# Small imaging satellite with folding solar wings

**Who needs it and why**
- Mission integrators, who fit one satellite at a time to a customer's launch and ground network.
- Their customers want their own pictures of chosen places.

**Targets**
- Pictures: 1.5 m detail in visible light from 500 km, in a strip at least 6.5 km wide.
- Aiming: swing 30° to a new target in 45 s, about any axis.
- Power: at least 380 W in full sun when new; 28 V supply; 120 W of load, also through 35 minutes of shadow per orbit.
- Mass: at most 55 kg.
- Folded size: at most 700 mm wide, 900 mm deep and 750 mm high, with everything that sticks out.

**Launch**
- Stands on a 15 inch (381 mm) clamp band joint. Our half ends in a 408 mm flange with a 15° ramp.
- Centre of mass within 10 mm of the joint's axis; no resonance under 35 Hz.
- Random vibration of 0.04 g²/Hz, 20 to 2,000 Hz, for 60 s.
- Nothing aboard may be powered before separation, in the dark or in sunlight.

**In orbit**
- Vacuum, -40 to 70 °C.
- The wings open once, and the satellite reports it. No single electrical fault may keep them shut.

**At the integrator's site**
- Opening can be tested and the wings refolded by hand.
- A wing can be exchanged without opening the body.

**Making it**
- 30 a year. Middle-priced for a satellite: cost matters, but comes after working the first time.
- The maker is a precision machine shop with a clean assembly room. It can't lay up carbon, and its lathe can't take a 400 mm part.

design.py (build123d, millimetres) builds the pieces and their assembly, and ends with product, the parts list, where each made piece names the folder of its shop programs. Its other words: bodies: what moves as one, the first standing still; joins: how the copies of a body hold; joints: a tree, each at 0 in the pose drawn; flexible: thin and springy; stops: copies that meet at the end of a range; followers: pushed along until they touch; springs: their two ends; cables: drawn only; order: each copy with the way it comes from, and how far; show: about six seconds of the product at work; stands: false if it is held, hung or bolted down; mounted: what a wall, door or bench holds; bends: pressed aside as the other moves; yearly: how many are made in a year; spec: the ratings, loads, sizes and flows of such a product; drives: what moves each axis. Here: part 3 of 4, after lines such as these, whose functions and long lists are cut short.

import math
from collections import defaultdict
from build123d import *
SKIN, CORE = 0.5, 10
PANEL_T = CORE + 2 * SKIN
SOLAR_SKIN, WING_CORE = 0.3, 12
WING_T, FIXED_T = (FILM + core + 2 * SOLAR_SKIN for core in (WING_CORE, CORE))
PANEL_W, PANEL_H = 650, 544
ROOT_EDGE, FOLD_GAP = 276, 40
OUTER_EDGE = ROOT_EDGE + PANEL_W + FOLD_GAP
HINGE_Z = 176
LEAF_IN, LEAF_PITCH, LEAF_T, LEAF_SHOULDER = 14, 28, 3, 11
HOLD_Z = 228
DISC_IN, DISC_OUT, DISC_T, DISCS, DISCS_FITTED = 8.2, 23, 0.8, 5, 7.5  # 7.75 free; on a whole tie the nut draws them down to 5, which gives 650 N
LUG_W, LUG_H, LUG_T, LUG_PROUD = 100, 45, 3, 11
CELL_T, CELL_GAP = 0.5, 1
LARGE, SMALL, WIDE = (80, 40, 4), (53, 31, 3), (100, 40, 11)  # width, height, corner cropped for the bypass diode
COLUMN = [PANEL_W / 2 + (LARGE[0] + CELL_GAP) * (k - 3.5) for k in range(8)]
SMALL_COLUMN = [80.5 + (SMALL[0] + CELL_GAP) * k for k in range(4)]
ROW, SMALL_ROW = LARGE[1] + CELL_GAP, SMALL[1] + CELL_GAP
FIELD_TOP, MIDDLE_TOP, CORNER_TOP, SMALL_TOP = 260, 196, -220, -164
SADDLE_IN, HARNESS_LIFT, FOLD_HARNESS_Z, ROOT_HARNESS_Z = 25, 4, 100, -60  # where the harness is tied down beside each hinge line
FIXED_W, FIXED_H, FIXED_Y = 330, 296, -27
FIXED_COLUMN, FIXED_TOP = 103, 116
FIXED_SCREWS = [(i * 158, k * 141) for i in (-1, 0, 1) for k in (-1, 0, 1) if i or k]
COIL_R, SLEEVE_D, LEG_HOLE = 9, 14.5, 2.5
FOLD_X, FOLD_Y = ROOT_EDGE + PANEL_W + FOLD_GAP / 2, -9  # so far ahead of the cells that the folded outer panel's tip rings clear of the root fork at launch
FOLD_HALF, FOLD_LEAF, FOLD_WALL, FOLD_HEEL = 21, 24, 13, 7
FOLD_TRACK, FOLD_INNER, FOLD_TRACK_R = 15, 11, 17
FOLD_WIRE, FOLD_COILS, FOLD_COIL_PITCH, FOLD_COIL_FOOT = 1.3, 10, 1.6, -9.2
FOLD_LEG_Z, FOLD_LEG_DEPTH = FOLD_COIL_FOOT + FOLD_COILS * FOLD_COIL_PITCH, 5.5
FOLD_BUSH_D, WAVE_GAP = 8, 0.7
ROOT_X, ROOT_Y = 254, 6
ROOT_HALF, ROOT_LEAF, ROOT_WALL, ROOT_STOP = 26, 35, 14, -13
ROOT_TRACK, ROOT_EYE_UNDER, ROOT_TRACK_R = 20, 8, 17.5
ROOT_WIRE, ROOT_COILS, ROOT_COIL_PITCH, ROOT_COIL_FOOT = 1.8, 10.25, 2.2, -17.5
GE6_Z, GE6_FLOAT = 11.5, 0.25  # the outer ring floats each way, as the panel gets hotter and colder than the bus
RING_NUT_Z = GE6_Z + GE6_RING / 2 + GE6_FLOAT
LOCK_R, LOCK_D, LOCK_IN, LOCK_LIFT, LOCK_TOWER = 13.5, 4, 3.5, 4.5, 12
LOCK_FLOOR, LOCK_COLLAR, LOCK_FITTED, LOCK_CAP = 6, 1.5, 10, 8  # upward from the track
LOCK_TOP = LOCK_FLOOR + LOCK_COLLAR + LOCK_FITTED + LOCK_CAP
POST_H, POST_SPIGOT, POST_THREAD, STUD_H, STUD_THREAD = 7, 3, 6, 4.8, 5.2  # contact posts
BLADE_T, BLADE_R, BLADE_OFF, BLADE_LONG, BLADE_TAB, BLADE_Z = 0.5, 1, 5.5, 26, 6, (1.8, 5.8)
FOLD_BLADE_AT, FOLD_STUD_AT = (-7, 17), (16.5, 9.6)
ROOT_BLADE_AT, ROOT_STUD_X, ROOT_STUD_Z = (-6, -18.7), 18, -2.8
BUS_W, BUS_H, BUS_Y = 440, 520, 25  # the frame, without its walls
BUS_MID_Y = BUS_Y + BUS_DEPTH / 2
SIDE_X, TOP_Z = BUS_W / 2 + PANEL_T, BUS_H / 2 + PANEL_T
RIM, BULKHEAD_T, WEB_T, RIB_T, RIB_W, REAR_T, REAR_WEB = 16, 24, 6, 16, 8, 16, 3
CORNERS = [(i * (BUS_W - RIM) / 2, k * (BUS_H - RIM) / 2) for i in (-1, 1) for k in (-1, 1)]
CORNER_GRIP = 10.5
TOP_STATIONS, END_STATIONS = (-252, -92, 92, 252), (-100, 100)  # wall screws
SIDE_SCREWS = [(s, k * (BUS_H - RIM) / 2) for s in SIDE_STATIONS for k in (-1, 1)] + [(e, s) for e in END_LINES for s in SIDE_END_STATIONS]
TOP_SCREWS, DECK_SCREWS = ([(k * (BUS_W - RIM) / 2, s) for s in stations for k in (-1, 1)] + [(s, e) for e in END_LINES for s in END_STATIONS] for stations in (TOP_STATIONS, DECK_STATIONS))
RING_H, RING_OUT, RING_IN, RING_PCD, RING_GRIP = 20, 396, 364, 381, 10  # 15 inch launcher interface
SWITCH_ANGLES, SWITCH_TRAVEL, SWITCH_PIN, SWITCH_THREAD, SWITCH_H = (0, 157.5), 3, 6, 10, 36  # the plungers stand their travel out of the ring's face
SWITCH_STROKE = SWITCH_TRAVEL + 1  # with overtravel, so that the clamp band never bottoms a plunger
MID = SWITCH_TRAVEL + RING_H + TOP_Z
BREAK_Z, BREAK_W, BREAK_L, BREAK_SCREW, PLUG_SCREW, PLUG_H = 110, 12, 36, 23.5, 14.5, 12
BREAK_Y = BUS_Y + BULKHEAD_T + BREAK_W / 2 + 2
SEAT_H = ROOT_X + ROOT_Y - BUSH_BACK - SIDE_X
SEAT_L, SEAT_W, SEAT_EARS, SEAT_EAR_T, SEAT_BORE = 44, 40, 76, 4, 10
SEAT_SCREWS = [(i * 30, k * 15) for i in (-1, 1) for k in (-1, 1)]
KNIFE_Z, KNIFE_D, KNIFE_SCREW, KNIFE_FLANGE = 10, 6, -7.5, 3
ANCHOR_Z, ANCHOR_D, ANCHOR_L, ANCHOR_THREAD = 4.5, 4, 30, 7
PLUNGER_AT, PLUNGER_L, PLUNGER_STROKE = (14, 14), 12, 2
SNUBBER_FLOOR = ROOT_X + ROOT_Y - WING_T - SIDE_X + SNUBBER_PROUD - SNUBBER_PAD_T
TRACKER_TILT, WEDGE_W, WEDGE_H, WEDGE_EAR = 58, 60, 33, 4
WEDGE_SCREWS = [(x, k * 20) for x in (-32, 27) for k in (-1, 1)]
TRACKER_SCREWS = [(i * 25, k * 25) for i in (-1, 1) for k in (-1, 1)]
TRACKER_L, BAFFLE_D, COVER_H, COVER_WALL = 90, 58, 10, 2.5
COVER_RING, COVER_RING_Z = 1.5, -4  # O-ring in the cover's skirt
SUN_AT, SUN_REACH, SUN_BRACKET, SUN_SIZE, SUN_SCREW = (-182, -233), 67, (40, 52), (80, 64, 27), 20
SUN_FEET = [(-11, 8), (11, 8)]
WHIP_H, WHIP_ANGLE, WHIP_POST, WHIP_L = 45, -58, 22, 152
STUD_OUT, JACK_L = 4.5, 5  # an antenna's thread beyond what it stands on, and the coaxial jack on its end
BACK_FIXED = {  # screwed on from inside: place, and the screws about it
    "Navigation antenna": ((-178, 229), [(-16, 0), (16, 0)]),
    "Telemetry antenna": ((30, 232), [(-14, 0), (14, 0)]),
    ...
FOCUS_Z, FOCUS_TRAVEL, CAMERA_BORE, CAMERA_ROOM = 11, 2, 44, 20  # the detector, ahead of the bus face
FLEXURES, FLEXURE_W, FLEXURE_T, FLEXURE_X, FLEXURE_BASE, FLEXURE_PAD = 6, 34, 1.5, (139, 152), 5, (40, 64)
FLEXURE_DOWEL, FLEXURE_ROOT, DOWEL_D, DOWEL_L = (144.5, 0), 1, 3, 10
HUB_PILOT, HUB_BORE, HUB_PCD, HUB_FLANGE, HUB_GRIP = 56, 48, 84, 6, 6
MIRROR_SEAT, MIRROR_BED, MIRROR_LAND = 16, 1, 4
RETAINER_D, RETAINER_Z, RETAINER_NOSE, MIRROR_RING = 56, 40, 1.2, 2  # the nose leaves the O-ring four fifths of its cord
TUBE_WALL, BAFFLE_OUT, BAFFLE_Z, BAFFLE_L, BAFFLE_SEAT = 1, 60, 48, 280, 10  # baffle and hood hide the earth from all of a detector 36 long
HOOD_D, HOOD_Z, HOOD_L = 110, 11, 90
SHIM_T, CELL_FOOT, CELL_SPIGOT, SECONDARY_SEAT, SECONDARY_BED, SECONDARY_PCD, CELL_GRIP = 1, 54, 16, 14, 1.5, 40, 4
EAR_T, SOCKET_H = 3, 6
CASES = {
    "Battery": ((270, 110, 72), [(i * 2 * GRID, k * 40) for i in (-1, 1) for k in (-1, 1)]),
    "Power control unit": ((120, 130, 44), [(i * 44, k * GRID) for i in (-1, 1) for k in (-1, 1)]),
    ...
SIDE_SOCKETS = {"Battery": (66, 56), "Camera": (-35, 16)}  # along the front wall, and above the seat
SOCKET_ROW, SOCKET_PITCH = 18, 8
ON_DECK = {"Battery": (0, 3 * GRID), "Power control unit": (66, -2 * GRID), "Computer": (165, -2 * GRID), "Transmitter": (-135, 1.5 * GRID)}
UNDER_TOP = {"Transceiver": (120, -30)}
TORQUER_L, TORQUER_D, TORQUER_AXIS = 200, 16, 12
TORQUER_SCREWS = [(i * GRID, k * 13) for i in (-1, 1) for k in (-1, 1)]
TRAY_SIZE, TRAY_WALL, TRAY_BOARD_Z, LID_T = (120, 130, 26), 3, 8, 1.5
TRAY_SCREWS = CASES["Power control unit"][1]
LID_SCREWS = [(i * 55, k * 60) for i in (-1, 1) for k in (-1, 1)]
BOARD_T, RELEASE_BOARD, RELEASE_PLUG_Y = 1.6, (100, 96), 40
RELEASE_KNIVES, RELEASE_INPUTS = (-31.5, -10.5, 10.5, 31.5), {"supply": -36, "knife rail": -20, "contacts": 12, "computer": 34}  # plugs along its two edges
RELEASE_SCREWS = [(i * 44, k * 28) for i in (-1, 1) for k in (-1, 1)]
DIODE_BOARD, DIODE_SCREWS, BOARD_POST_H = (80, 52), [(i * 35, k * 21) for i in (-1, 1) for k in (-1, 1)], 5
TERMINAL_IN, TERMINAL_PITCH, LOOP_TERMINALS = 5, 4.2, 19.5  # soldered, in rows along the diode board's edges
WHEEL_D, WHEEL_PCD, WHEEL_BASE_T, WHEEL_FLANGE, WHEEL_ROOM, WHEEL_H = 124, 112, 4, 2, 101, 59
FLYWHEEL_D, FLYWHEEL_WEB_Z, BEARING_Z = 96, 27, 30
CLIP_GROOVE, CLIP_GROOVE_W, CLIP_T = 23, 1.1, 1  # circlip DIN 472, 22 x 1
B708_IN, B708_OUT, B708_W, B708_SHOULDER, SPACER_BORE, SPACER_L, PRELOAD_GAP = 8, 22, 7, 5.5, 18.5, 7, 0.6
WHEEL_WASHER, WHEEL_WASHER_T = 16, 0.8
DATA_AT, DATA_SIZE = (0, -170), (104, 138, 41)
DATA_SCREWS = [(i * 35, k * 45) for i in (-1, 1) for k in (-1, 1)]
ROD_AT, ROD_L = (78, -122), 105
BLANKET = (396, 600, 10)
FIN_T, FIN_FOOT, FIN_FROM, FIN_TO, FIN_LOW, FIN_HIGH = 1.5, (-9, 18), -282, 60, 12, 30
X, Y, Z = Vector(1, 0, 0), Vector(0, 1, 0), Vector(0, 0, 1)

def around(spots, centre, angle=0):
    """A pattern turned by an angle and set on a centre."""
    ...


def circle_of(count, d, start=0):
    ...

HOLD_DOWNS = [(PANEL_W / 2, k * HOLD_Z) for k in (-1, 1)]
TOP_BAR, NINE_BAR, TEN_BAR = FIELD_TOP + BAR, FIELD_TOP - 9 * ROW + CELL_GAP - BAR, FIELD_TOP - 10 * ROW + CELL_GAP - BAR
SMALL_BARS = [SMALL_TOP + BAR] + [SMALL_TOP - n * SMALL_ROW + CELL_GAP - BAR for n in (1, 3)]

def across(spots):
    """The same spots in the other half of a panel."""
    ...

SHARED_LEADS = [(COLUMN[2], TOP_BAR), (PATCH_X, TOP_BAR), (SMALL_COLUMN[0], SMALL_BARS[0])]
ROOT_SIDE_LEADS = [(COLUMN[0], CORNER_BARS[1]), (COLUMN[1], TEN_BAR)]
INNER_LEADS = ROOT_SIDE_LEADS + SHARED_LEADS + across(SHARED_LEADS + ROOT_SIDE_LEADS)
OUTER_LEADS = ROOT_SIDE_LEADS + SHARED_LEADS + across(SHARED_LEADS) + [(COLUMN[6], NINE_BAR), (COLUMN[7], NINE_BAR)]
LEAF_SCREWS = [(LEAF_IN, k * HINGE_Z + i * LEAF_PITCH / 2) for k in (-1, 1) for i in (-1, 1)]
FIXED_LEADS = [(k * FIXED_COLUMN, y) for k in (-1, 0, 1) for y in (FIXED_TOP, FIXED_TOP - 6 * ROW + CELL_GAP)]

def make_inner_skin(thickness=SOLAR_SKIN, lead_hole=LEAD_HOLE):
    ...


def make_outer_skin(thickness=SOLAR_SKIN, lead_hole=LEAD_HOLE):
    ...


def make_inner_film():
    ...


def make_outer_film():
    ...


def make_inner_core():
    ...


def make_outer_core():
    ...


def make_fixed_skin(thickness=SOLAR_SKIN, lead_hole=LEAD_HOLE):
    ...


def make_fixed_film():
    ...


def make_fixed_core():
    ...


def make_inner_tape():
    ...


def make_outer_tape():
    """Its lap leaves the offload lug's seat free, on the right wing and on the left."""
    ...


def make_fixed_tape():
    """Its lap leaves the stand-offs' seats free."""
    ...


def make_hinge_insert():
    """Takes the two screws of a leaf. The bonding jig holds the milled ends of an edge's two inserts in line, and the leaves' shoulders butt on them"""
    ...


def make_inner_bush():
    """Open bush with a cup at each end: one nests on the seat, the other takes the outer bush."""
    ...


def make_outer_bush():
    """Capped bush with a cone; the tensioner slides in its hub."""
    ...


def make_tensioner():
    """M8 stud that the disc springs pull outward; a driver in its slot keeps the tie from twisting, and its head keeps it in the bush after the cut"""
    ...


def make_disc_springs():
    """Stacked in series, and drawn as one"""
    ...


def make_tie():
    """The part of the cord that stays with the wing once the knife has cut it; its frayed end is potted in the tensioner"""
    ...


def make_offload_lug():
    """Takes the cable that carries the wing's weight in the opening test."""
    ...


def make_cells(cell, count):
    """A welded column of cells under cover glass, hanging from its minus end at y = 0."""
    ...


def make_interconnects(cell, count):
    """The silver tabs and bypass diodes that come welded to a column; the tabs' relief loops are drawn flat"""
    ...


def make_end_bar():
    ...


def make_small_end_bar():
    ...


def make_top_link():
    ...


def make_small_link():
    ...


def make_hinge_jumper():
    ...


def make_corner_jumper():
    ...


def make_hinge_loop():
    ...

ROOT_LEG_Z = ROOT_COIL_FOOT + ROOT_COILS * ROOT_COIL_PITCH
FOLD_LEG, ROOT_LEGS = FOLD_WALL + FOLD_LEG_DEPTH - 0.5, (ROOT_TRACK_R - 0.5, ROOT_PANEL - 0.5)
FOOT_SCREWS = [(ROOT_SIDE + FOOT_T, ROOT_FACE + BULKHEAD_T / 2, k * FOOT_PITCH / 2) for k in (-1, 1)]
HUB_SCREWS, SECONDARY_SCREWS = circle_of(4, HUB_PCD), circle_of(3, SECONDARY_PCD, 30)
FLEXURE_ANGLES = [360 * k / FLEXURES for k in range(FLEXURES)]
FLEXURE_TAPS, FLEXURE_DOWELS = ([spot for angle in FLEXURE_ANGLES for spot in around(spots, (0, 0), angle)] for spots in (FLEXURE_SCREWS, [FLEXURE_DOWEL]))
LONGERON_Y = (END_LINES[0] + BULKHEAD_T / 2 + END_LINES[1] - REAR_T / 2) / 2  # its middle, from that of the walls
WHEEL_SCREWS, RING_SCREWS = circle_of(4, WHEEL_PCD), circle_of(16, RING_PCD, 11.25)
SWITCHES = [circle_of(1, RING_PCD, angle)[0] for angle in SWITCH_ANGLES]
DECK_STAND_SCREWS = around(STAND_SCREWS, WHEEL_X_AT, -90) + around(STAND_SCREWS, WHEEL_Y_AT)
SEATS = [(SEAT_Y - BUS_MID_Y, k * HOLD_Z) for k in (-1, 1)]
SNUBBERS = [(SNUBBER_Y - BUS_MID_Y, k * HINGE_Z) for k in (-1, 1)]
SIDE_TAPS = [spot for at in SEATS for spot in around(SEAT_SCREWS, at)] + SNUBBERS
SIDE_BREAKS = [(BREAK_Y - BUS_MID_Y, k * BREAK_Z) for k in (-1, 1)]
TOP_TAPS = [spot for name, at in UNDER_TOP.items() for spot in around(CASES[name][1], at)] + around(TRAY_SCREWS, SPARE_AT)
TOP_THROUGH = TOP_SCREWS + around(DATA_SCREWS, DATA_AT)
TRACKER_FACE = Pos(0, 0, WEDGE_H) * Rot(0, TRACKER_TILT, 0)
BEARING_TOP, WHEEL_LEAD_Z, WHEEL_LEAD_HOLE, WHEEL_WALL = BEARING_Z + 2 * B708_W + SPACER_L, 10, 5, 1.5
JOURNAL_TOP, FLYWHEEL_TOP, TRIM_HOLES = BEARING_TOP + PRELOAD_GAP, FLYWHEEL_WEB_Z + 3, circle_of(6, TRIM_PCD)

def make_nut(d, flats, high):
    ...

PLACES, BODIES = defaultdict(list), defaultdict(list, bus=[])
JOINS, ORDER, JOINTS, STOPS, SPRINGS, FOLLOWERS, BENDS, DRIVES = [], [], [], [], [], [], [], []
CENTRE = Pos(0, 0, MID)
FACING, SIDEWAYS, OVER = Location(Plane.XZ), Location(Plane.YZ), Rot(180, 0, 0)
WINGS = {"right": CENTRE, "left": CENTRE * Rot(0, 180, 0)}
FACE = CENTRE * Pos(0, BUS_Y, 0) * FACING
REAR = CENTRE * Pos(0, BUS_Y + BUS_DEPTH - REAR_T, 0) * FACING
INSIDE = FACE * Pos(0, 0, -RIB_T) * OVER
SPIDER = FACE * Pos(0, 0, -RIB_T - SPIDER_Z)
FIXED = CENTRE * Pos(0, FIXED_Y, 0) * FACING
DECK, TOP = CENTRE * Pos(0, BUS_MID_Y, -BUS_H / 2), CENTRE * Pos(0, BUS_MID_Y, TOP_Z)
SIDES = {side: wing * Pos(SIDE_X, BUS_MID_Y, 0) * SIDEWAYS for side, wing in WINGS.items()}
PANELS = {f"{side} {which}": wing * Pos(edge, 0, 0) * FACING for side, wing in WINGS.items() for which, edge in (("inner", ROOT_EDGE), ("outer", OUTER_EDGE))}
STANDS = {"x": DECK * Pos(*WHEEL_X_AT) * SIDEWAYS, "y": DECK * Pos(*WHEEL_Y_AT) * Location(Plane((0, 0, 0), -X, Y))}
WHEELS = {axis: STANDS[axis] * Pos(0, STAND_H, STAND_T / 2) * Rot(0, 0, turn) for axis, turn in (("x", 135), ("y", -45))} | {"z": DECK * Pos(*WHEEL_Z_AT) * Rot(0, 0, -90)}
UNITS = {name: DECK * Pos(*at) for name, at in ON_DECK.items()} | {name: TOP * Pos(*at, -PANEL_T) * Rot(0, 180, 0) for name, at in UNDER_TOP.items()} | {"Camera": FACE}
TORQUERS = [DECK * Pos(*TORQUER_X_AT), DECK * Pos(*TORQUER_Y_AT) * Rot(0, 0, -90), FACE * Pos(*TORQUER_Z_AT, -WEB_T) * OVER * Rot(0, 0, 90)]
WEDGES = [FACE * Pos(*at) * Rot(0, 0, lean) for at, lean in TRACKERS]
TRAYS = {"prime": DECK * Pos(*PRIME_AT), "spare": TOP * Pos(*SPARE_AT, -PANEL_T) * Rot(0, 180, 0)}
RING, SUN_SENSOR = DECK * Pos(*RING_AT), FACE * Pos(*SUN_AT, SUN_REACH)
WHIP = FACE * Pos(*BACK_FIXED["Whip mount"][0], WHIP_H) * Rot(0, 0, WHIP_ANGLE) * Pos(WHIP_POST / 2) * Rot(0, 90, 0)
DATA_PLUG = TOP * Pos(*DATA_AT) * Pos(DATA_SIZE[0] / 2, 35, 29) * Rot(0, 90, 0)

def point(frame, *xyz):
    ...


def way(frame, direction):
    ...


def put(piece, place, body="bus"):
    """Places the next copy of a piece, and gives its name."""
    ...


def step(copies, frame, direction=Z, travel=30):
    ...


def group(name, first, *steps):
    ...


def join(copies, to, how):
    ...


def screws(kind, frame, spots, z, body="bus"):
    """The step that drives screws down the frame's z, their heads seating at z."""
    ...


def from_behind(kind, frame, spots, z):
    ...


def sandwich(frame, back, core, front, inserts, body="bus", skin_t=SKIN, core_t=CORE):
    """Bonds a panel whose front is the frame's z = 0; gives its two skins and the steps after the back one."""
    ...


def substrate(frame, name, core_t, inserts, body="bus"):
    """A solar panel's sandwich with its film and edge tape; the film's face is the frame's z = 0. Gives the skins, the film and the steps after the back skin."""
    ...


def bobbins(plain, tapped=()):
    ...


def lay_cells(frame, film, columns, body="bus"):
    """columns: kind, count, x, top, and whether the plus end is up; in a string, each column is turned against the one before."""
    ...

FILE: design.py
def wing_panel(body):
    frame, inner = PANELS[body], body.endswith("inner")
    which = "Inner" if inner else "Outer"
    beams = [("Hinge insert", Pos(x, k * HINGE_Z) * Rot(0, 0, turn)) for x, turn in ((0, 0), (PANEL_W, 180))[:1 + inner] for k in (-1, 1)]
    back, front, film, steps = substrate(frame, which, WING_CORE, beams, body)
    bushes = [put(f"{which} bush", frame * Pos(*spot), body) for spot in HOLD_DOWNS]

    middle = [("Large", 9, COLUMN[2], FIELD_TOP, True), ("Large", 9, COLUMN[3], MIDDLE_TOP, False)]
    small = [("Small", 1, SMALL_COLUMN[0], SMALL_TOP, True), ("Small", 3, SMALL_COLUMN[1], SMALL_TOP, False), ("Small", 3, SMALL_COLUMN[2], SMALL_TOP, True),
             ("Small", 2, SMALL_COLUMN[3], SMALL_TOP - SMALL_ROW, False)]
    by_hinges = [("Large", count, COLUMN[0], top, False) for count, top in ((1, FIELD_TOP), (6, FIELD_TOP - 3 * ROW), (1, CORNER_TOP))] + [("Large", 10, COLUMN[1], FIELD_TOP, True)]
    by_tip = [("Large", 9, COLUMN[0], FIELD_TOP, False), ("Large", 9, COLUMN[1], FIELD_TOP, True)]
    columns = by_hinges + middle + small
    columns += [(kind, count, PANEL_W - x, top, plus_up) for kind, count, x, top, plus_up in middle + (by_hinges if inner else by_tip)]
    columns += [(kind, count, PANEL_W - x, top, not plus_up) for kind, count, x, top, plus_up in small]

    here, flipped = Pos(), Pos(PANEL_W, 0, CELL_T) * Rot(0, 180, 0)
    shared = [(piece, here) for piece in ("Top link", "Step link", "Patch lead", "Drop link")]
    shared += [("End bar", Pos(*SHARED_LEADS[0])), ("Small end bar", Pos(*SHARED_LEADS[2])), ("Small link", Pos(0, SMALL_BARS[0])), ("Small link", Pos(SMALL[0] + CELL_GAP, SMALL_BARS[2]))]
    root_side = [("End bar", Pos(*spot)) for spot in ROOT_SIDE_LEADS] + [(piece, here) for piece in (("Hinge jumper", "Corner jumper") if inner else ("Hinge loop", "Corner step"))]
    strips = shared + root_side + [("Arch link", here)] + [(piece, flipped * place) for piece, place in shared + (root_side if inner else [])]
    strips += [] if inner else [("End bar", Pos(COLUMN[6], NINE_BAR)), ("Tip lead", here)]
    strips = [put(piece, frame * place, body) for piece, place in strips]

    rear = frame * Pos(PANEL_W / 2, 0, -WING_T) * OVER
    posts = [put("Board post", rear * Pos(*spot), body) for spot in DIODE_SCREWS]
    tied = [(SADDLE_IN, ROOT_HARNESS_Z), (PANEL_W - SADDLE_IN, -FOLD_HARNESS_Z)] if inner else [(SADDLE_IN, FOLD_HARNESS_Z)]
    saddles = [put("Harness saddle", frame * Pos(*spot, -WING_T) * OVER, body) for spot in tied]
    join(bushes, front, "glue")  # potted in skins and core with epoxy
    join(bushes + strips, film, "glue")  # the strips are also welded to the tabs that they touch
    join(posts + saddles, back, "glue")
    steps += [step(bushes, frame), lay_cells(frame, film, columns, body), step(strips, frame), step(posts + saddles, rear),
              step([put("Diode board", rear * Pos(0, 0, BOARD_POST_H), body)], rear), screws("Board screw", rear, DIODE_SCREWS, BOARD_POST_H + BOARD_T, body)]
    if not inner:
        tensioners, ties = ([put(piece, frame * Pos(*spot), body) for spot in HOLD_DOWNS] for piece in ("Tensioner", "Tie"))
        discs, nuts = ([put(piece, frame * Pos(*spot, -WING_T - z) * OVER, body) for spot in HOLD_DOWNS] for piece, z in (("Disc springs", 0), ("Tensioner nut, thread lock", DISCS_FITTED)))
        JOINS.extend([tie, tensioner, "glue"] for tie, tensioner in zip(ties, tensioners))
        steps += [step(tensioners, frame, travel=40), step(ties, frame), step(discs, rear), step(nuts, rear)]
    if not inner:  # on the edge that is uppermost in the opening test; the left wing's lug stands clear of a string's lead
        lug_y = (PANEL_H - LUG_H) / 2 + LUG_PROUD
        spot = Pos(LUG_W / 2, lug_y) if body == "right outer" else Pos(LUG_W, -lug_y) * Rot(0, 0, 180)
        lug = put("Offload lug", frame * Pos(0, 0, -WING_T - LUG_T) * spot, body)
        join([lug], back, "glue")
        steps.append(step([lug], rear))
    return group(body + " panel", back, *steps), bushes, back


def lock(name, hinge, track, fork, body):
    """Pin, spring and cap in a fork's tower; gives the pin and the steps."""
    frame, floor = hinge * Pos(0, LOCK_R, track), LOCK_FLOOR + LOCK_COLLAR
    pin, spring, cap = put("Lock pin", frame, name), put("Lock spring", frame * Pos(0, 0, floor), body), put("Lock cap", frame * Pos(0, 0, LOCK_TOP), body)
    JOINTS.append({"name": name, "type": "slide", "on": body, "moves": name, "at": frame.position, "axis": way(frame, Z), "range": [0, LOCK_LIFT]})
    STOPS.extend([{"joint": name, "at": 0, "between": [pin, fork]}, {"joint": name, "at": LOCK_LIFT, "between": [pin, cap]}])
    SPRINGS.append({"copy": spring, "from": [body, point(frame, 0, 0, floor + LOCK_FITTED)], "to": [name, point(frame, 0, 0, floor)]})
    return pin, [step([copy], frame, travel=40) for copy in (pin, spring, cap)]


def contact(blade_frame, blade_leaf, blade_body, stud_frame, stud_leaf, stud_body):
    posts = [put("Contact post", blade_frame, blade_body), put("Contact post", stud_frame, stud_body)]
    blade, stud = put("Contact blade", blade_frame * Pos(0, 0, POST_H), blade_body), put("Contact stud", stud_frame * Pos(0, 0, POST_H), stud_body)
    JOINS.extend([[posts[0], blade_leaf, "glue"], [posts[1], stud_leaf, "glue"]])
    BENDS.append([blade, stud])
    return [step(posts[:1], blade_frame, travel=10), step(posts[1:], stud_frame, travel=10), step([stud], stud_frame, travel=10), step([blade], blade_frame, travel=10),
            screws("Blade screw", blade_frame, [(0, 0)], POST_H + BLADE_T, blade_body)]


def fold_hinge(side, k):
    name, inner, outer = f"{side} fold {'hinge a' if k > 0 else 'hinge b'}", f"{side} inner", f"{side} outer"
    hinge = WINGS[side] * Pos(FOLD_X, FOLD_Y, k * HINGE_Z)
    fork, eye, shaft, sleeve = put("Fold fork", hinge, inner), put("Fold eye", hinge, outer), put("Fold shaft", hinge, inner), put("Fold sleeve", hinge, inner)
    bushes = [put("Fold bush", hinge * turn * Pos(0, 0, FOLD_TRACK), outer) for turn in (Pos(), OVER)]
    spring = put("Fold spring", hinge * Pos(0, 0, FOLD_COIL_FOOT) * Rot(0, 0, 90), inner)
    join(bushes, eye, "press")
    SPRINGS.append({"copy": spring, "from": [inner, point(hinge, -FOLD_LEG, COIL_R, FOLD_LEG_Z)], "to": [outer, point(hinge, FOLD_LEG, COIL_R, FOLD_COIL_FOOT)]})
    pin, locking = lock(name + " lock", hinge, FOLD_TRACK, fork, inner)
    steps = [step(bushes[:1], hinge), step(bushes[1:], hinge, -Z), step([group(name + " spring", sleeve, step([spring], hinge))], hinge, -X, 50), step([fork], hinge, -X, 50),
             step([shaft], hinge, -Z, 60), step([put("Wave washer", hinge * Pos(0, 0, FOLD_HALF), inner)], hinge),
             step([put("Fold nut", hinge * Pos(0, 0, FOLD_HALF + WAVE_GAP), inner)], hinge), *locking]
    if k > 0:
        steps += contact(hinge * Pos(*FOLD_BLADE_AT, -FOLD_HALF) * OVER, fork, inner, hinge * Pos(*FOLD_STUD_AT, -FOLD_HALF) * OVER, eye, outer)
    return {"group": group(name, eye, *steps), "lock": name + " lock", "stop": [fork, eye], "catch": [pin, eye]}


def root_hinge(side, k):
    name, inner = f"{side} root {'hinge a' if k > 0 else 'hinge b'}", f"{side} inner"
    hinge = WINGS[side] * Pos(ROOT_X, ROOT_Y, k * HINGE_Z)
    fork, eye, under = put("Root fork", hinge, inner), put("Root eye", hinge), hinge * Pos(0, 0, -ROOT_HALF) * OVER
    bearing = [put("Bearing race", hinge * Pos(0, 0, GE6_Z)), put("Bearing ball", hinge * Pos(0, 0, GE6_Z), inner)]
    spring = put("Root spring", hinge * Pos(0, 0, ROOT_COIL_FOOT) * Rot(0, 0, 180))
    SPRINGS.append({"copy": spring, "from": ["bus", point(hinge, -COIL_R, ROOT_LEGS[0], ROOT_COIL_FOOT)], "to": [inner, point(hinge, ROOT_LEGS[1], -COIL_R, ROOT_LEG_Z)]})
    pin, locking = lock(name + " lock", hinge, ROOT_TRACK, fork, inner)
    steps = [step(bearing, hinge), step([put("Ring nut", hinge * Pos(0, 0, RING_NUT_Z))], hinge), step([spring], hinge, -Y, 50),
             step([put("Root sleeve", hinge, inner)], hinge, -Z, 40), step([fork], hinge, X, 50), step([put("Root shaft", hinge, inner)], hinge, Z, 70),
             step([put("Shaft washer", under, inner)], under), step([put("Shaft nut", under * Pos(0, 0, 1.6), inner)], under), *locking]
    if k > 0:
        steps += contact(hinge * Pos(*ROOT_BLADE_AT, ROOT_EYE_UNDER) * OVER, eye, "bus", hinge * Pos(ROOT_STUD_X, ROOT_STOP, ROOT_STUD_Z) * FACING, fork, inner)
    return {"group": group(name, eye, *steps), "lock": name + " lock", "stop": [fork, eye], "catch": [pin, eye]}


def hinge_line(name, on, moves, at, axis, travel, hinges, stowed):
    JOINTS.insert(0 if on == "bus" else 1, {"name": name, "type": "hinge", "on": on, "moves": moves, "at": at, "axis": axis, "range": [0, travel],
                                            "after": {h["lock"]: LOCK_LIFT for h in hinges}, "holds_by": hinges[0]["catch"]})
    STOPS.extend([{"joint": name, "at": 0, "between": hinges[0]["stop"]}, {"joint": name, "at": travel, "between": stowed}])


def side_wall(side):
    """A wall with its two hold-down seats and two snubbers; gives the group, the seats, their plungers and the snubbers' pads."""
    frame = SIDES[side]
    back, front, steps = sandwich(frame, "Side inner skin", "Side core", "Side outer skin", bobbins(SIDE_SCREWS, SIDE_TAPS))
    seats, plungers = [], []
    for k, at in enumerate(SEATS):
        name, place = f"{side} plunger {k + 1}", frame * Pos(*at)
        tip, across_seat = place * Pos(*PLUNGER_AT, SEAT_H - 0.5), place * Pos(0, 0, ANCHOR_Z) * Rot(-90, 0, 0)
        seat, eye, anchor = put("Seat", place), put("Tie eye", across_seat), put("Anchor pin", across_seat * Pos(0, 0, SEAT_W / 2))
        plunger = [put("Plunger body", tip), put("Plunger pin", tip, name)]
        knives = [place * Pos(i * SEAT_L / 2, 0, KNIFE_Z) * Rot(0, i * 90, 0) for i in (-1, 1)]
        knives = [s for knife in knives for s in (step([put("Hot knife", knife)], knife), screws("Cap screw M3x8", knife, [(0, KNIFE_SCREW)], KNIFE_FLANGE))]
        join([eye], anchor, "tie")
        JOINTS.append({"name": name, "type": "slide", "on": "bus", "moves": name, "at": tip.position, "axis": way(tip, Z), "range": [-PLUNGER_STROKE - 0.2, 0]})
        built = group(f"{side} seat {k + 1}", seat, step([eye], place), step([anchor], place, Y, 45), step(plunger, place), *knives)
        steps += [step([built], frame), screws("Cap screw M4x12", place, SEAT_SCREWS, SEAT_EAR_T)]
        seats.append(seat)
        plungers.append((name, plunger[1]))
    posts, pads = ([put(piece, frame * Pos(*at, z)) for at in SNUBBERS] for piece, z in (("Snubber post", 0), ("Snubber pad", SNUBBER_FLOOR)))
    JOINS.extend([pad, post, "glue"] for pad, post in zip(pads, posts))  # epoxy, on a primed face
    return group(side + " wall", back, *steps, step(posts, frame), step(pads, frame)), seats, plungers, pads


def wing(side, seats, plungers, pads):
    frame, inner, outer = WINGS[side], f"{side} inner", f"{side} outer"
    (inner_panel, inner_bushes, inner_back), (outer_panel, outer_bushes, _) = wing_panel(inner), wing_panel(outer)
    roots, folds = [root_hinge(side, k) for k in (-1, 1)], [fold_hinge(side, k) for k in (-1, 1)]
    hinge_line(side + " root", "bus", inner, point(frame, ROOT_X, ROOT_Y, 0), way(frame, Z), 90, roots, [inner_bushes[0], seats[0]])
    hinge_line(side + " fold", inner, outer, point(frame, FOLD_X, FOLD_Y, 0), way(frame, -Z), 180, folds, [outer_bushes[0], inner_bushes[0]])
    FOLLOWERS.extend({"joint": name, "between": [pin, bush], "toward": 1} for (name, pin), bush in zip(plungers, inner_bushes))
    BENDS.extend([pad, inner_back] for pad in pads)
    return group(side + " wing", inner_panel, *[step([h["group"]], frame, -Y, 50) for h in roots + folds],
                 screws("Leaf screw", PANELS[inner], LEAF_SCREWS + across(LEAF_SCREWS), LEAF_T, inner), step([outer_panel], frame, Y, 70),
                 screws("Leaf screw", PANELS[outer], LEAF_SCREWS, LEAF_T, outer))


def wheel(axis):
    frame, name = WHEELS[axis], f"wheel {axis}"
    base, stator, flywheel, magnets = put("Wheel base", frame), put("Wheel stator", frame), put("Flywheel", frame, name), put("Wheel magnets", frame, name)
    back_to_back = (frame * Pos(0, 0, BEARING_TOP - B708_W), frame * Pos(0, 0, BEARING_Z + B708_W) * Rot(180, 0, 0))
    upper, lower = ([put("Wheel bearing inner", place), put("Wheel bearing outer", place, name)] for place in back_to_back)
    spacer, trims = put("Bearing spacer", frame * Pos(0, 0, BEARING_Z + B708_W), name), screws("Trim screw", frame, TRIM_HOLES[::2], FLYWHEEL_TOP, name)
    outlet = frame * Rot(0, 0, 45) * Pos(WHEEL_ROOM / 2 + WHEEL_WALL, 0, WHEEL_LEAD_Z) * Rot(0, 90, 0)
    cover, grommet, clip = put("Wheel cover", frame), put("Wheel grommet", outlet), put("Wheel circlip", frame * Pos(0, 0, BEARING_Z - CLIP_T), name)
    JOINS.extend([[stator, base, "glue"], [grommet, cover, "glue"], [clip, flywheel, "snap"]])
    join([magnets, upper[1], spacer, lower[1]], flywheel, "glue")
    JOINTS.append({"name": name, "type": "hinge", "on": "bus", "moves": name, "at": point(frame, 0, 0, BEARING_Z), "axis": way(frame, Z)})
    DRIVES.append({"joint": name, "by": [stator, magnets], "rated": 0.02, "peak": 0.04, "speed": 36000, "brake": False})
    rotor = group(name + " rotor", flywheel, *[step(parts, frame, -Z, 45) for parts in ([magnets], upper, [spacer], lower, [clip])], trims)
    return group(name, base, step([stator], frame), step([rotor], frame, travel=45), step([put("Preload spring", frame * Pos(0, 0, BEARING_TOP))], frame),
                 step([put("Wheel washer", frame * Pos(0, 0, JOURNAL_TOP))], frame), screws("Cap screw M4x10", frame, [(0, 0)], JOURNAL_TOP + WHEEL_WASHER_T),
                 step([cover], frame, travel=60), step([grommet], outlet, travel=10))


def fit_wheel(axis):
    return [step([wheel(axis)], WHEELS[axis], travel=50), screws("Cap screw M4x12", WHEELS[axis], WHEEL_SCREWS, WHEEL_BASE_T + WHEEL_FLANGE)]


def fit(piece, frame, spots, screw="Cap screw M4x10"):
    """A flanged unit and its four screws."""
    return [step([put(piece, frame)], frame), screws(screw, frame, spots, EAR_T)]


def release_unit(tray):
    return [*fit("Tray", tray, TRAY_SCREWS), step([put("Release board", tray * Pos(0, 0, TRAY_BOARD_Z))], tray), screws("Board screw", tray, RELEASE_SCREWS, TRAY_BOARD_Z + BOARD_T),
            step([put("Tray lid", tray * Pos(0, 0, TRAY_SIZE[2]))], tray), screws("Board screw", tray, LID_SCREWS, TRAY_SIZE[2] + LID_T)]


def separation_switch(k):
    name, place = f"separation switch {k + 1}", RING * Pos(*SWITCHES[k])
    JOINTS.append({"name": name, "type": "slide", "on": "bus", "moves": name, "at": place.position, "axis": way(place, Z), "range": [0, SWITCH_STROKE]})
    return step([put("Separation switch", place), put("Switch plunger", place, name)], place, travel=40)


def deck():
    steps = [step([put("Launcher ring", RING * Pos(0, 0, -PANEL_T - RING_H))], RING, -Z), from_behind("Cap screw M5x20", RING, RING_SCREWS, -PANEL_T - RING_GRIP),
             *[separation_switch(k) for k in range(len(SWITCHES))], *fit_wheel("z")]
    steps += [s for frame in TORQUERS[:2] for s in fit("Torquer", frame, TORQUER_SCREWS)] + release_unit(TRAYS["prime"])
    steps += [s for name in ON_DECK for s in fit(name, UNITS[name], CASES[name][1])]
    steps += [step([group(f"wheel {axis} on its stand", put("Wheel stand", frame), *fit_wheel(axis))], DECK, travel=80) for axis, frame in STANDS.items()]
    return group("deck", put("Deck", DECK), *steps, from_behind("Wall screw", DECK, DECK_STAND_SCREWS, -PANEL_T))


def top_wall():
    back, front, steps = sandwich(TOP, "Top inner skin", "Top core", "Top outer skin", bobbins(TOP_THROUGH, TOP_TAPS) + [("Antenna insert", Pos(*ROD_AT))])
    antenna, plug, blanket = put("Data antenna", TOP * Pos(*DATA_AT)), put("Data plug", DATA_PLUG), put("Blanket", TOP)
    join([blanket], front, "glue")  # held by bonded hook-and-loop patches
    steps += [s for name in UNDER_TOP for s in fit(name, UNITS[name], CASES[name][1])] + release_unit(TRAYS["spare"])
    return group("top wall", back, *steps, step([blanket], TOP), step([antenna, plug], TOP), from_behind("Wall screw", TOP, around(DATA_SCREWS, DATA_AT), -PANEL_T),
                 step([put("Rod antenna", TOP * Pos(*ROD_AT))], TOP), from_behind("Antenna nut", TOP, [ROD_AT], -PANEL_T))


def fixed_panel():
    back, _, film, steps = substrate(FIXED, "Fixed panel", CORE, bobbins(FIXED_SCREWS))
    columns = [("Wide", 6, k * FIXED_COLUMN, FIXED_TOP, k == 0) for k in (-1, 0, 1)]
    return group("fixed panel", back, *steps, lay_cells(FIXED, film, columns))


def face_fittings():
    """What is screwed to the bulkhead from inside, before the telescope goes in."""
    steps = []
    for name, (at, spots) in BACK_FIXED.items():
        parts = ("Telemetry base", "Telemetry cone") if name == "Telemetry antenna" else (name,)
        steps += [step([put(part, FACE * Pos(*at)) for part in parts], FACE), from_behind("Cap screw M4x12", FACE, around(spots, at), -WEB_T)]
    for frame in (SIDES[side] * Pos(*at) for side in WINGS for at in SIDE_BREAKS):
        rim = frame * Pos(BUS_Y + BULKHEAD_T - BREAK_Y, 0, -PANEL_T - RIM / 2) * Rot(0, 90, 0)
        steps += [step([put("Wall socket", frame)], rim), screws("Cap screw M4x10", rim, [(0, k * BREAK_SCREW) for k in (-1, 1)], EAR_T)]
    sensor, cover = put("Sun sensor", SUN_SENSOR), put("Sensor cover", SUN_SENSOR * Pos(-8, 0, SUN_SIZE[2]))
    join([cover], sensor, "glue")  # taped on, and peeled off before flight
    return steps + [step([put("Whip antenna", WHIP)], WHIP, travel=40), from_behind("Antenna nut", WHIP, [(0, 0)], -WHIP_POST), step([put("Sensor bracket", FACE * Pos(*SUN_AT))], FACE),
                    from_behind("Cap screw M4x12", FACE, around(SUN_FEET, SUN_AT), -WEB_T), step([sensor], FACE),
                    screws("Cap screw M4x10", SUN_SENSOR, [(0, -SUN_SCREW), (0, SUN_SCREW)], 4), step([cover], FACE),
                    *fit("Torquer", TORQUERS[2], TORQUER_SCREWS, "Cap screw M4x8")]


def star_trackers():
    steps = []
    for wedge, cover in zip(WEDGES, ("Pink tracker cover", "Red tracker cover")):
        seat = wedge * TRACKER_FACE
        tracker, cover, o_ring = put("Star tracker", seat), put(cover, seat * Pos(0, 0, TRACKER_L)), put("Cover ring", seat * Pos(0, 0, TRACKER_L + COVER_RING_Z))
        join([tracker, cover], o_ring, "press")
        steps += [step([put("Tracker wedge", wedge)], FACE), screws("Cap screw M4x10", wedge, WEDGE_SCREWS, WEDGE_EAR), step([tracker], seat),
                  screws("Tracker screw", seat, TRACKER_SCREWS, EAR_T), step([group(cover + " with its ring", cover, step([o_ring], seat, -Z))], seat)]
    return steps


def telescope():
    """Both mirrors stand on the bulkhead alone, so that the bus's frame and walls can grow and bend round them."""
    hub, primary, retainer, baffle = (put(piece, INSIDE * Pos(0, 0, z)) for piece, z in (("Mirror hub", 0), ("Primary mirror", MIRROR_SEAT), ("Retainer", 0), ("Baffle", BAFFLE_Z)))
    o_ring = put("Mirror ring", INSIDE * Pos(0, 0, RETAINER_Z + RETAINER_NOSE - 0.4 * MIRROR_RING))
    barrel, spider, shim = put("Barrel", INSIDE), put("Spider", SPIDER), put("Focus shim", SPIDER)
    cell, secondary, hood = (put(piece, SPIDER * Pos(0, 0, SHIM_T + z)) for piece, z in (("Secondary cell", 0), ("Secondary mirror", SECONDARY_SEAT), ("Hood", HOOD_Z)))
    places = [INSIDE * Rot(0, 0, angle) for angle in FLEXURE_ANGLES]
    flexures, dowels = ([put(piece, place * at) for place in places] for piece, at in (("Flexure", Pos()), ("Flexure dowel", Pos(*FLEXURE_DOWEL, FLEXURE_BASE - DOWEL_L))))
    JOINS.extend([[primary, hub, "glue"], [baffle, retainer, "glue"], [secondary, cell, "glue"], [hood, cell, "glue"], [cell, spider, "glue"]])
    JOINS.extend([dowel, flexure, "press"] for dowel, flexure in zip(dowels, flexures))
    join([*flexures, spider], barrel, "glue")
    first = group("mirror on its hub", hub, step([primary], INSIDE, travel=40), step([o_ring], INSIDE), step([retainer], INSIDE), step([baffle], INSIDE))
    second = group("mirror on its spider", spider, step([shim], SPIDER), step([cell], SPIDER), from_behind("Cap screw M4x12", SPIDER, SECONDARY_SCREWS, -CELL_GRIP),
                   step([secondary], SPIDER), step([hood], SPIDER))
    feet = [group(f"{flexure} with its dowel", flexure, step([dowel], INSIDE, -Z)) for dowel, flexure in zip(dowels, flexures)]
    return [*[step([foot], INSIDE) for foot in feet], screws("Cap screw M4x12", INSIDE, FLEXURE_TAPS, FLEXURE_BASE), step([first], INSIDE, travel=70),
            screws("Cap screw M4x12", FACE, HUB_SCREWS, HUB_GRIP - RIB_T), step([barrel], INSIDE, travel=100), step([second], INSIDE, travel=140),
            step([put("Rear frame", REAR)], INSIDE), from_behind("Cap screw M5x20", REAR, CORNERS, -CORNER_GRIP)]


def camera():
    case, stage = put("Camera", FACE), put("Focal plane", FACE, "focal plane")
    JOINTS.append({"name": "focus", "type": "slide", "on": "bus", "moves": "focal plane", "at": point(FACE, 0, 0, FOCUS_Z), "axis": way(FACE, Z), "range": [-FOCUS_TRAVEL, FOCUS_TRAVEL]})
    DRIVES.append({"joint": "focus", "by": [case, stage], "rated": 20, "peak": 30, "speed": 2, "brake": False})
    return [step([case, stage], FACE), screws("Cap screw M4x8", FACE, CASES["Camera"][1], EAR_T)]


def satellite():
    bulkhead = put("Bulkhead", FACE)
    longerons = [put("Longeron", CENTRE * Pos(x, BUS_MID_Y + LONGERON_Y, z)) for x, z in CORNERS]
    steps = [{"put": [bulkhead]}, step(longerons, FACE, -Z), screws("Cap screw M5x20", FACE, CORNERS, CORNER_GRIP - BULKHEAD_T), *face_fittings(), *telescope()]
    steps += [*camera(), *star_trackers(), step([put("Stand-off", FACE * Pos(*spot)) for spot in FIXED_SCREWS], FACE)]
    steps += [step([fixed_panel()], FIXED), screws("Wall screw", FIXED, FIXED_SCREWS, 0), step([deck()], DECK, -Z, 140), from_behind("Wall screw", DECK, DECK_SCREWS, -PANEL_T)]
    under_fin = [((BUS_W - RIM) / 2, s) for s in TOP_STATIONS[:2]]
    steps += [step([top_wall()], TOP, travel=60), screws("Wall screw", TOP, [spot for spot in TOP_SCREWS if spot not in under_fin], 0),
              step([put("Radiator fin", TOP * Pos((BUS_W - RIM) / 2))], TOP), screws("Wall screw", TOP, under_fin, FIN_T)]
    for side, frame in SIDES.items():
        wall, seats, plungers, pads = side_wall(side)
        feet = WINGS[side] * Pos(ROOT_X, ROOT_Y) * SIDEWAYS
        steps += [step([wall], frame), screws("Wall screw", frame, SIDE_SCREWS, 0), step([wing(side, seats, plungers, pads)], WINGS[side], X, 20),
                  screws("Cap screw M5x20", feet, [(y, k * HINGE_Z + z) for k in (-1, 1) for _, y, z in FOOT_SCREWS], FOOT_SCREWS[0][0]),
                  step([put("Wall plug", frame * Pos(*at)) for at in SIDE_BREAKS], frame),
                  screws("Cap screw M3x8", frame, [(x, y + k * PLUG_SCREW) for x, y in SIDE_BREAKS for k in (-1, 1)], EAR_T)]
    ORDER.extend(steps)


satellite()


CABLES = []
LOOM_Z, ROOF_Z = MID - 184, MID + 196  # the levels at which the harness crosses the deck and the top wall
LEAD, PAIR, SIGNAL, COAX, POWER = 1.2, 2, 3, 4.5, 5  # diameters
TERMINAL_Z = BOARD_T + 2.5  # a soldered wire's end above a board's underside

def cable(d, *route, finish="white plastic"):
    """route: corners of the run, and before them the name of the body that carries them; corners are rounded at 3.3 d."""
    corners, body = [], "bus"
    for item in route:
        if isinstance(item, str):
            body = item
        else:
            corners.append((body, Vector(item)))
    legs = [(b - a).normalized() for (_, a), (_, b) in zip(corners, corners[1:])]
    through = [(*corners[0], legs[0])]
    for (body, corner), before, after in zip(corners[1:], legs, legs[1:]):
        reach = max(3.3 * d * math.tan(math.radians(before.get_angle(after)) / 2), d / 2)
        through += [(body, corner - before * reach, before), (body, corner + after * reach, after)]
    through.append((*corners[-1], legs[-1]))
    CABLES.append({"d": d, "finish": finish, "through": [[body, [round(c, 2) for c in at], [round(c, 3) for c in along]] for body, at, along in through]})


def bus(x, y, z):
    return point(CENTRE, x, y, z)


def loom(x, y):
    return Vector(x, y, LOOM_Z)


def socket(name, row, slot):
    """The last two corners of a cable that ends in a socket on a unit's lid."""
    end = point(UNITS[name], row * SOCKET_ROW, slot * SOCKET_PITCH, CASES[name][0][2] + SOCKET_H)
    return Vector(end.X, end.Y, LOOM_Z if name in ON_DECK else ROOF_Z), end


def side_socket(name, lead, shift=0):
    x, z = SIDE_SOCKETS[name]
    return [point(UNITS[name], x + shift, -CASES[name][0][1] / 2 - SOCKET_H - out, z) for out in (0, lead)]


def release_plug(unit, x, row):
    end = point(TRAYS[unit], x, row * RELEASE_PLUG_Y, TRAY_BOARD_Z + BOARD_T + 1)
    return Vector(end.X, end.Y, LOOM_Z if unit == "prime" else ROOF_Z), end


def from_face(name, lane, shift=(0, 0)):
    """A lead that leaves a fitting backward through the bulkhead."""
    x, z = around([shift], BACK_FIXED[name][0])[0]
    return bus(x, BUS_Y, z), bus(x, lane, z)


def wire_panel(body):
    frame, behind, edge = PANELS[body], -WING_T - BOARD_POST_H - TERMINAL_Z, DIODE_BOARD[1] / 2 - TERMINAL_IN
    leads = INNER_LEADS if body.endswith("inner") else OUTER_LEADS
    for k in (-1, 1):
        some = sorted(spot for spot in leads if spot[1] * k > 0)
        for n, (x, y) in enumerate(some):
            pin = PANEL_W / 2 + TERMINAL_PITCH * (n - (len(some) - 1) / 2)
            run = [(x, y, 0), (x, y, -WING_T - 4), (x, k * min(130, abs(y) - 20), -WING_T - 1), (pin, k * 70, -WING_T - 1), (pin, k * 45, behind), (pin, k * edge, behind)]
            cable(LEAD, body, *[point(frame, *p) for p in run])


def wire_wing(side, plugs):
    frame, inner, outer, hand = WINGS[side], f"{side} inner", f"{side} outer", 1 if side == "right" else -1
    at = lambda *p: point(frame, *p)
    board_y, skin_y, reach = WING_T + BOARD_POST_H + TERMINAL_Z, WING_T + HARNESS_LIFT, DIODE_BOARD[0] / 2 - TERMINAL_IN
    boards = (ROOT_EDGE + PANEL_W / 2, OUTER_EDGE + PANEL_W / 2)
    plug_x, plug_front, plug_back, socket_x = SIDE_X + PLUG_H / 2, BREAK_Y - BREAK_W / 2, BREAK_Y + BREAK_W / 2, BUS_W / 2 - RIM
    # each harness runs along the hinge's axis for a stretch, so that opening only twists it
    inner_edge, fold_z, root_z = ROOT_EDGE + PANEL_W, FOLD_HARNESS_Z, ROOT_HARNESS_Z
    cable(POWER, outer, at(boards[1] - reach, board_y, 0), at(boards[1] - 90, board_y, 0), at(OUTER_EDGE + 60, skin_y, fold_z), at(OUTER_EDGE - 8, skin_y, fold_z),
          at(FOLD_X, FOLD_Y, fold_z - 35), inner, at(FOLD_X, FOLD_Y, 35 - fold_z), at(inner_edge + 8, skin_y, -fold_z), at(inner_edge - 60, skin_y, -fold_z),
          at(boards[0] + 90, board_y, 0), at(boards[0] + reach, board_y, 0))
    cable(POWER, inner, at(boards[0] - reach, board_y, 0), at(boards[0] - 90, board_y, 0), at(ROOT_EDGE + 60, skin_y, root_z), at(ROOT_EDGE - 12, skin_y, root_z), at(ROOT_X, ROOT_Y, root_z + 30),
          "bus", at(ROOT_X, ROOT_Y, BREAK_Z - 35), at(plug_x + 2, BUS_Y + 3, BREAK_Z), at(plug_x, plug_front, BREAK_Z))
    drop = at(socket_x - 20, BREAK_Y, BREAK_Z)
    cable(SIGNAL, at(socket_x, BREAK_Y, BREAK_Z), drop, loom(drop.X - 16 * hand, 85), *socket("Power control unit", hand, -5), finish="black plastic")
    # the wing's plus passes its own pole of both separation switches, the nearer one first
    first, second = [point(RING, *spot, SWITCH_H) for spot in SWITCHES][::hand]
    turns = [loom(150, 278), loom(-173, 278)][::hand]
    enter, leave = ((3, 4.5), (-3, 4.5)) if hand > 0 else ((-6, 0), (6, 0))
    pole = lambda switch, shift: (loom(switch.X + shift[0], switch.Y + shift[1]), switch + Vector(*shift))
    drop = at(socket_x - 14, BREAK_Y, BREAK_Z - 5)
    cable(PAIR, at(socket_x, BREAK_Y, BREAK_Z - 5), drop, loom(drop.X - 16 * hand, 90), *pole(first, enter), finish="red plastic")
    cable(PAIR, *pole(first, leave)[::-1], *turns, *pole(second, enter), finish="red plastic")
    cable(PAIR, *pole(second, leave)[::-1], turns[-1], *socket("Power control unit", -hand, 4), finish="red plastic")
    # one wire from each half of the two contacts
    to_board = lambda k, pin: [at(boards[k] + pin, skin_y, 95), at(boards[k] + pin, board_y, 45), at(boards[k] + pin, board_y, DIODE_BOARD[1] / 2 - TERMINAL_IN)]
    under = HINGE_Z - FOLD_HALF - POST_H
    blade, stud = Vector(FOLD_X, FOLD_Y) + Vector(FOLD_BLADE_AT), Vector(FOLD_X, FOLD_Y) + Vector(FOLD_STUD_AT)
    cable(LEAD, inner, at(blade.X, blade.Y, under - BLADE_T - 2), at(blade.X, blade.Y, 135), at(blade.X - 5, skin_y, 120), *to_board(0, LOOP_TERMINALS + TERMINAL_PITCH))
    cable(LEAD, outer, at(stud.X, stud.Y, under - STUD_H), at(stud.X, stud.Y, 135), at(stud.X - 2, skin_y, 120), at(stud.X + 20, skin_y, 115), *to_board(1, LOOP_TERMINALS - TERMINAL_PITCH))
    stud, blade = Vector(ROOT_X + ROOT_STUD_X, ROOT_Y + ROOT_STOP - POST_H - STUD_H / 2), Vector(ROOT_X, ROOT_Y) + Vector(ROOT_BLADE_AT)
    cable(LEAD, inner, at(stud.X, stud.Y, HINGE_Z + ROOT_STUD_Z - 2), at(stud.X, stud.Y, 135), at(stud.X - 2, WING_T + 2, 125), at(stud.X + 20, WING_T + 2, 120), *to_board(0, LOOP_TERMINALS))
    cable(LEAD, at(blade.X, blade.Y, HINGE_Z + ROOT_EYE_UNDER - POST_H - BLADE_T - 2), at(blade.X, blade.Y, 130), at(plug_x + 1, BUS_Y, BREAK_Z + 6), at(plug_x, plug_front, BREAK_Z + 6))
    drop = at(socket_x - 8, BREAK_Y + 4, BREAK_Z + 6)
    cable(LEAD, at(socket_x, BREAK_Y + 4, BREAK_Z + 6), drop, loom(drop.X - 20 * hand, 95), *release_plug("prime", RELEASE_INPUTS["contacts"] + 2 * hand, -1))
    # two knives in each seat, one for each release unit; their leads lie on the wall
    for n, (k, (i, unit)) in enumerate((k, knife) for k in (-1, 1) for knife in zip((-1, 1), TRAYS)):
        seat, pin, lying = SIDES[side] * Pos(*SEATS[k > 0]), -BREAK_Z + 3 * (n - 1.5), SIDE_X + PAIR
        out = [point(seat, i * (SEAT_L / 2 + KNIFE_FLANGE + 1), 0, KNIFE_Z), point(seat, i * 52, 0, KNIFE_Z), point(seat, i * 56, -k * (38 + 2 * i), PAIR)]
        cable(PAIR, *out, at(lying, 200 - 4 * n, k * (HOLD_Z - 38 - 2 * i)), at(lying, 130 - 4 * n, pin + 20 * k), at(plug_x, 95, pin), at(plug_x, plug_back, pin))
        drop, (over, end) = at(socket_x - 10 - 3 * k, BREAK_Y + 2 * i, pin), release_plug(unit, plugs[k > 0], 1)
        cable(PAIR, at(socket_x, BREAK_Y + 2 * i, pin), drop, Vector(drop.X - 22 * hand, 125 + 5 * k, over.Z), Vector(over.X, over.Y - 110, over.Z), over, end)


def wire_bus():
    behind = FIXED_Y + FIXED_T + 4
    (left_top, left_foot), (middle_top, middle_foot), (right_top, right_foot) = (FIXED_LEADS[k:k + 2] for k in (0, 2, 4))
    through = lambda spot: [bus(spot[0], FIXED_Y, spot[1]), bus(spot[0], behind, spot[1])]
    for a, b in ((left_foot, middle_foot), (middle_top, right_top)):
        cable(LEAD, *through(a), *through(b)[::-1])
    cable(LEAD, *through(left_top), bus(-FIXED_COLUMN, behind, -100), bus(-8, 12, -178), bus(-8, 90, -178), *socket("Power control unit", -1, -3))
    # the fixed panel's plus passes the second pole of both separation switches
    switches, under = [point(RING, *spot, SWITCH_H) for spot in SWITCHES], lambda x, y: loom(x, y) - Z * 2 * SIGNAL
    second_pole = lambda k, shift: (under(switches[k].X + shift, switches[k].Y - 4.5), switches[k] + Vector(shift, -4.5))
    cable(LEAD, *through(right_foot), bus(12, 12, -178), bus(12, 90, -178), under(110, 130), under(110, 272), *second_pole(0, -3))
    cable(LEAD, *second_pole(0, 3)[::-1], under(170, 275), under(switches[1].X + 3, 275), *second_pole(1, 3))
    cable(LEAD, *second_pole(1, -3)[::-1], under(switches[1].X - 3, 266), *socket("Power control unit", -1, -2))
    cable(COAX, *socket("Power control unit", 1, 0)[::-1], *socket("Computer", -1, 0))
    # the battery's plus passes the safety plug and both separation switches; the plug's socket also has a return for charging
    red, black, pins = {"finish": "red plastic"}, {"finish": "black plastic"}, circle_of(5, 6.5)
    terminal = lambda k, shift: (loom(switches[k].X + shift, switches[k].Y), switches[k] + X * shift)
    cable(SIGNAL, *side_socket("Battery", 40, 2), loom(68, 400), loom(68, 295), loom(120, 270), loom(120, 160), *from_face("Safety plug", 115, pins[2])[::-1], **red)
    cable(SIGNAL, *from_face("Safety plug", 125, pins[0]), loom(204 - RIM, 200), *terminal(0, 3), **red)
    cable(SIGNAL, *terminal(0, -3)[::-1], loom(150, 278), loom(switches[1].X + 3, 278), *terminal(1, 3), **red)
    cable(SIGNAL, *terminal(1, -3)[::-1], loom(switches[1].X - 3, 272), *socket("Power control unit", -1, 5), **red)
    cable(SIGNAL, *side_socket("Battery", 40, -2), loom(64, 400), loom(64, 290), *socket("Power control unit", 1, 5), **black)
    cable(SIGNAL, *from_face("Safety plug", 105, pins[3]), *socket("Power control unit", 1, -1), **black)
    # the knives' supply passes the plug's second pole; each release unit has its own leads
    cable(SIGNAL, *from_face("Safety plug", 95, pins[4]), *socket("Power control unit", 1, -3), **red)
    for n, unit in enumerate(TRAYS):
        riser = lambda k: [loom(168 + 5 * k, 140), bus(168 + 5 * k, 140, ROOF_Z - MID)] * n
        inlet = lambda name, shift=0: release_plug(unit, RELEASE_INPUTS[name] + shift, -1)
        cable(PAIR, *from_face("Safety plug", 85, Vector(pins[1]) + X * (2 * n - 1)), *riser(0), *inlet("knife rail", -2), **red)
        cable(PAIR, *socket("Power control unit", -1, n)[::-1], *riser(1), *inlet("knife rail", 2), **black)
        cable(PAIR, *socket("Power control unit", -1, 2 + n)[::-1], *riser(2), *inlet("supply"), **red)
        cable(SIGNAL, *socket("Computer", -1, 1 if n else -4)[::-1], *riser(3), *inlet("computer"))
    # wheels and torquers
    lead = lambda axis, r: point(WHEELS[axis] * Rot(0, 0, 45), r, 0, WHEEL_LEAD_Z)
    cable(SIGNAL, lead("x", 32), lead("x", 100), *socket("Computer", -1, 4))
    cable(SIGNAL, lead("y", 32), lead("y", 85), loom(55, 315), *socket("Computer", -1, 5))
    cable(SIGNAL, lead("z", 32), lead("z", 75), loom(lead("z", 75).X, lead("z", 75).Y), *socket("Computer", -1, 6))
    for frame, slot in zip(TORQUERS, (-6, 3, -5)):
        end, out = (point(frame, TORQUER_L / 2 + more, 0, TORQUER_AXIS) for more in (0, 20))
        cable(PAIR, end, out, loom(out.X, max(out.Y, 70)), *socket("Computer", -1, slot))
    # sensors and camera
    cable(SIGNAL, *from_face("Navigation antenna", 52), bus(-150, 52, 222), bus(-125, 52, 172), bus(-178, 75, 130), loom(-178, 75), *socket("Computer", 1, -6))
    cable(SIGNAL, *from_face("Magnetometer", 80), bus(172, 80, 172), loom(172, 80), *socket("Computer", 1, -5))
    cable(SIGNAL, *from_face("Gyro", 70), loom(BACK_FIXED["Gyro"][0][0], 70), *socket("Computer", 1, -4))
    upper, lower = ([point(wedge * TRACKER_FACE, 0, y, 15) for y in (30, 45)] for wedge in WEDGES)
    cable(SIGNAL, *upper, bus(110, -5, 235), bus(85, 5, 176), bus(85, 65, 176), bus(195, 65, 150), loom(195, 65), *socket("Computer", 1, -3))
    cable(SIGNAL, *lower, bus(191, -10, -150), bus(191, 0, -118), bus(191, 110, -118), loom(191, 110), *socket("Computer", 1, -2))
    cable(SIGNAL, point(SUN_SENSOR, 30, 0, -SOCKET_H), point(SUN_SENSOR, 30, 0, -25), bus(-135, 10, -228), bus(-135, 65, -228), loom(-110, 100), *socket("Computer", 1, -1))
    cable(POWER, *side_socket("Camera", 50), bus(-85, 2, -195), bus(-85, 110, -195), *socket("Computer", 1, 0), finish="black plastic")
    # radios and antennas
    cable(COAX, *from_face("Telemetry antenna", 110), bus(45, 160, 196), *socket("Transceiver", 1, -3))
    jack = WHIP_POST + STUD_OUT + JACK_L
    cable(SIGNAL, point(WHIP, 0, 0, -jack), point(WHIP, 0, 0, -jack - 9), bus(183, 10, 5), bus(183, 105, 5), bus(177, 105, 196), *socket("Transceiver", -1, -3))
    rod = point(TOP, *ROD_AT, -PANEL_T - STUD_OUT - JACK_L)
    cable(SIGNAL, rod, Vector(rod.X, rod.Y, ROOF_Z), *socket("Transceiver", 1, -1))
    lying = TOP_Z + BLANKET[2] + COAX / 2 + 0.5
    cable(COAX, point(DATA_PLUG, 0, -15, 8), point(DATA_PLUG, 0, -45, 8), bus(62, 95, lying), bus(-20, 45, lying + 8), bus(-45, 8, lying), bus(-100, 5, 228),
          bus(-75, 5, 180), bus(-75, 65, 180), bus(-150, 65, 170), bus(-190, 200, 60), loom(-190, 420), *socket("Transmitter", -1, -2))
    cable(COAX, *socket("Computer", 1, 4)[::-1], loom(196, 285), bus(196, 285, 196), *socket("Transceiver", -1, 2))
    cable(COAX, *socket("Computer", -1, 2)[::-1], loom(-66, 284), loom(-66, 430), *socket("Transmitter", 1, 0))


for panel in PANELS:
    wire_panel(panel)
wire_wing("right", RELEASE_KNIVES[2:])
wire_wing("left", RELEASE_KNIVES[:2])
wire_bus()

# ---------------------------------------------------------------- assembly


def copies(piece, shape):
    return [place * shape for place in PLACES[piece]]


if __name__ == "__main__":
    assembly = Compound(children=[
        *copies("Inner skin", make_inner_skin()),  # Inner skin
        *copies("Inner core", make_inner_core()),  # Inner core
        *copies("Outer skin", make_outer_skin()),  # Outer skin
        *copies("Outer core", make_outer_core()),  # Outer core
        *copies("Fixed panel skin", make_fixed_skin()),  # Fixed panel skin
        *copies("Fixed panel core", make_fixed_core()),  # Fixed panel core
        *copies("Inner film", make_inner_film()),  # Inner film
        *copies("Outer film", make_outer_film()),  # Outer film
        *copies("Fixed panel film", make_fixed_film()),  # Fixed panel film
        *copies("Inner edge tape", make_inner_tape()),  # Inner edge tape
        *copies("Outer edge tape", make_outer_tape()),  # Outer edge tape
        *copies("Fixed panel edge tape", make_fixed_tape()),  # Fixed panel edge tape
        *copies("Hinge insert", make_hinge_insert()),  # Hinge insert
        *copies("Inner bush", make_inner_bush()),  # Inner bush
        *copies("Outer bush", make_outer_bush()),  # Outer bush
        *copies("Tensioner", make_tensioner()),  # Tensioner
        *copies("Disc springs", make_disc_springs()),  # Disc springs
        *copies("Tensioner nut, thread lock", make_nut(8, 13, 4)),  # Tensioner nut, thread lock
        *copies("Tie", make_tie()),  # Tie
        *copies("Offload lug", make_offload_lug()),  # Offload lug
        *copies("Large cells x1", make_cells(LARGE, 1)),  # Large cells x1
        *copies("Large tabs x1", make_interconnects(LARGE, 1)),  # Large tabs x1
        *copies("Large cells x6", make_cells(LARGE, 6)),  # Large cells x6
        *copies("Large tabs x6", make_interconnects(LARGE, 6)),  # Large tabs x6
        *copies("Large cells x9", make_cells(LARGE, 9)),  # Large cells x9
        *copies("Large tabs x9", make_interconnects(LARGE, 9)),  # Large tabs x9
        *copies("Large cells x10", make_cells(LARGE, 10)),  # Large cells x10
        *copies("Large tabs x10", make_interconnects(LARGE, 10)),  # Large tabs x10
        *copies("Small cells x1", make_cells(SMALL, 1)),  # Small cells x1
        *copies("Small tabs x1", make_interconnects(SMALL, 1)),  # Small tabs x1
        *copies("Small cells x2", make_cells(SMALL, 2)),  # Small cells x2
        *copies("Small tabs x2", make_interconnects(SMALL, 2)),  # Small tabs x2
        *copies("Small cells x3", make_cells(SMALL, 3)),  # Small cells x3
        *copies("Small tabs x3", make_interconnects(SMALL, 3)),  # Small tabs x3
        *copies("Wide cells x6", make_cells(WIDE, 6)),  # Wide cells x6
        *copies("Wide tabs x6", make_interconnects(WIDE, 6)),  # Wide tabs x6
        *copies("End bar", make_end_bar()),  # End bar
        *copies("Small end bar", make_small_end_bar()),  # Small end bar
        *copies("Top link", make_top_link()),  # Top link
        *copies("Small link", make_small_link()),  # Small link
        *copies("Hinge jumper", make_hinge_jumper()),  # Hinge jumper
        *copies("Corner jumper", make_corner_jumper()),  # Corner jumper
        *copies("Hinge loop", make_hinge_loop()),  # Hinge loop
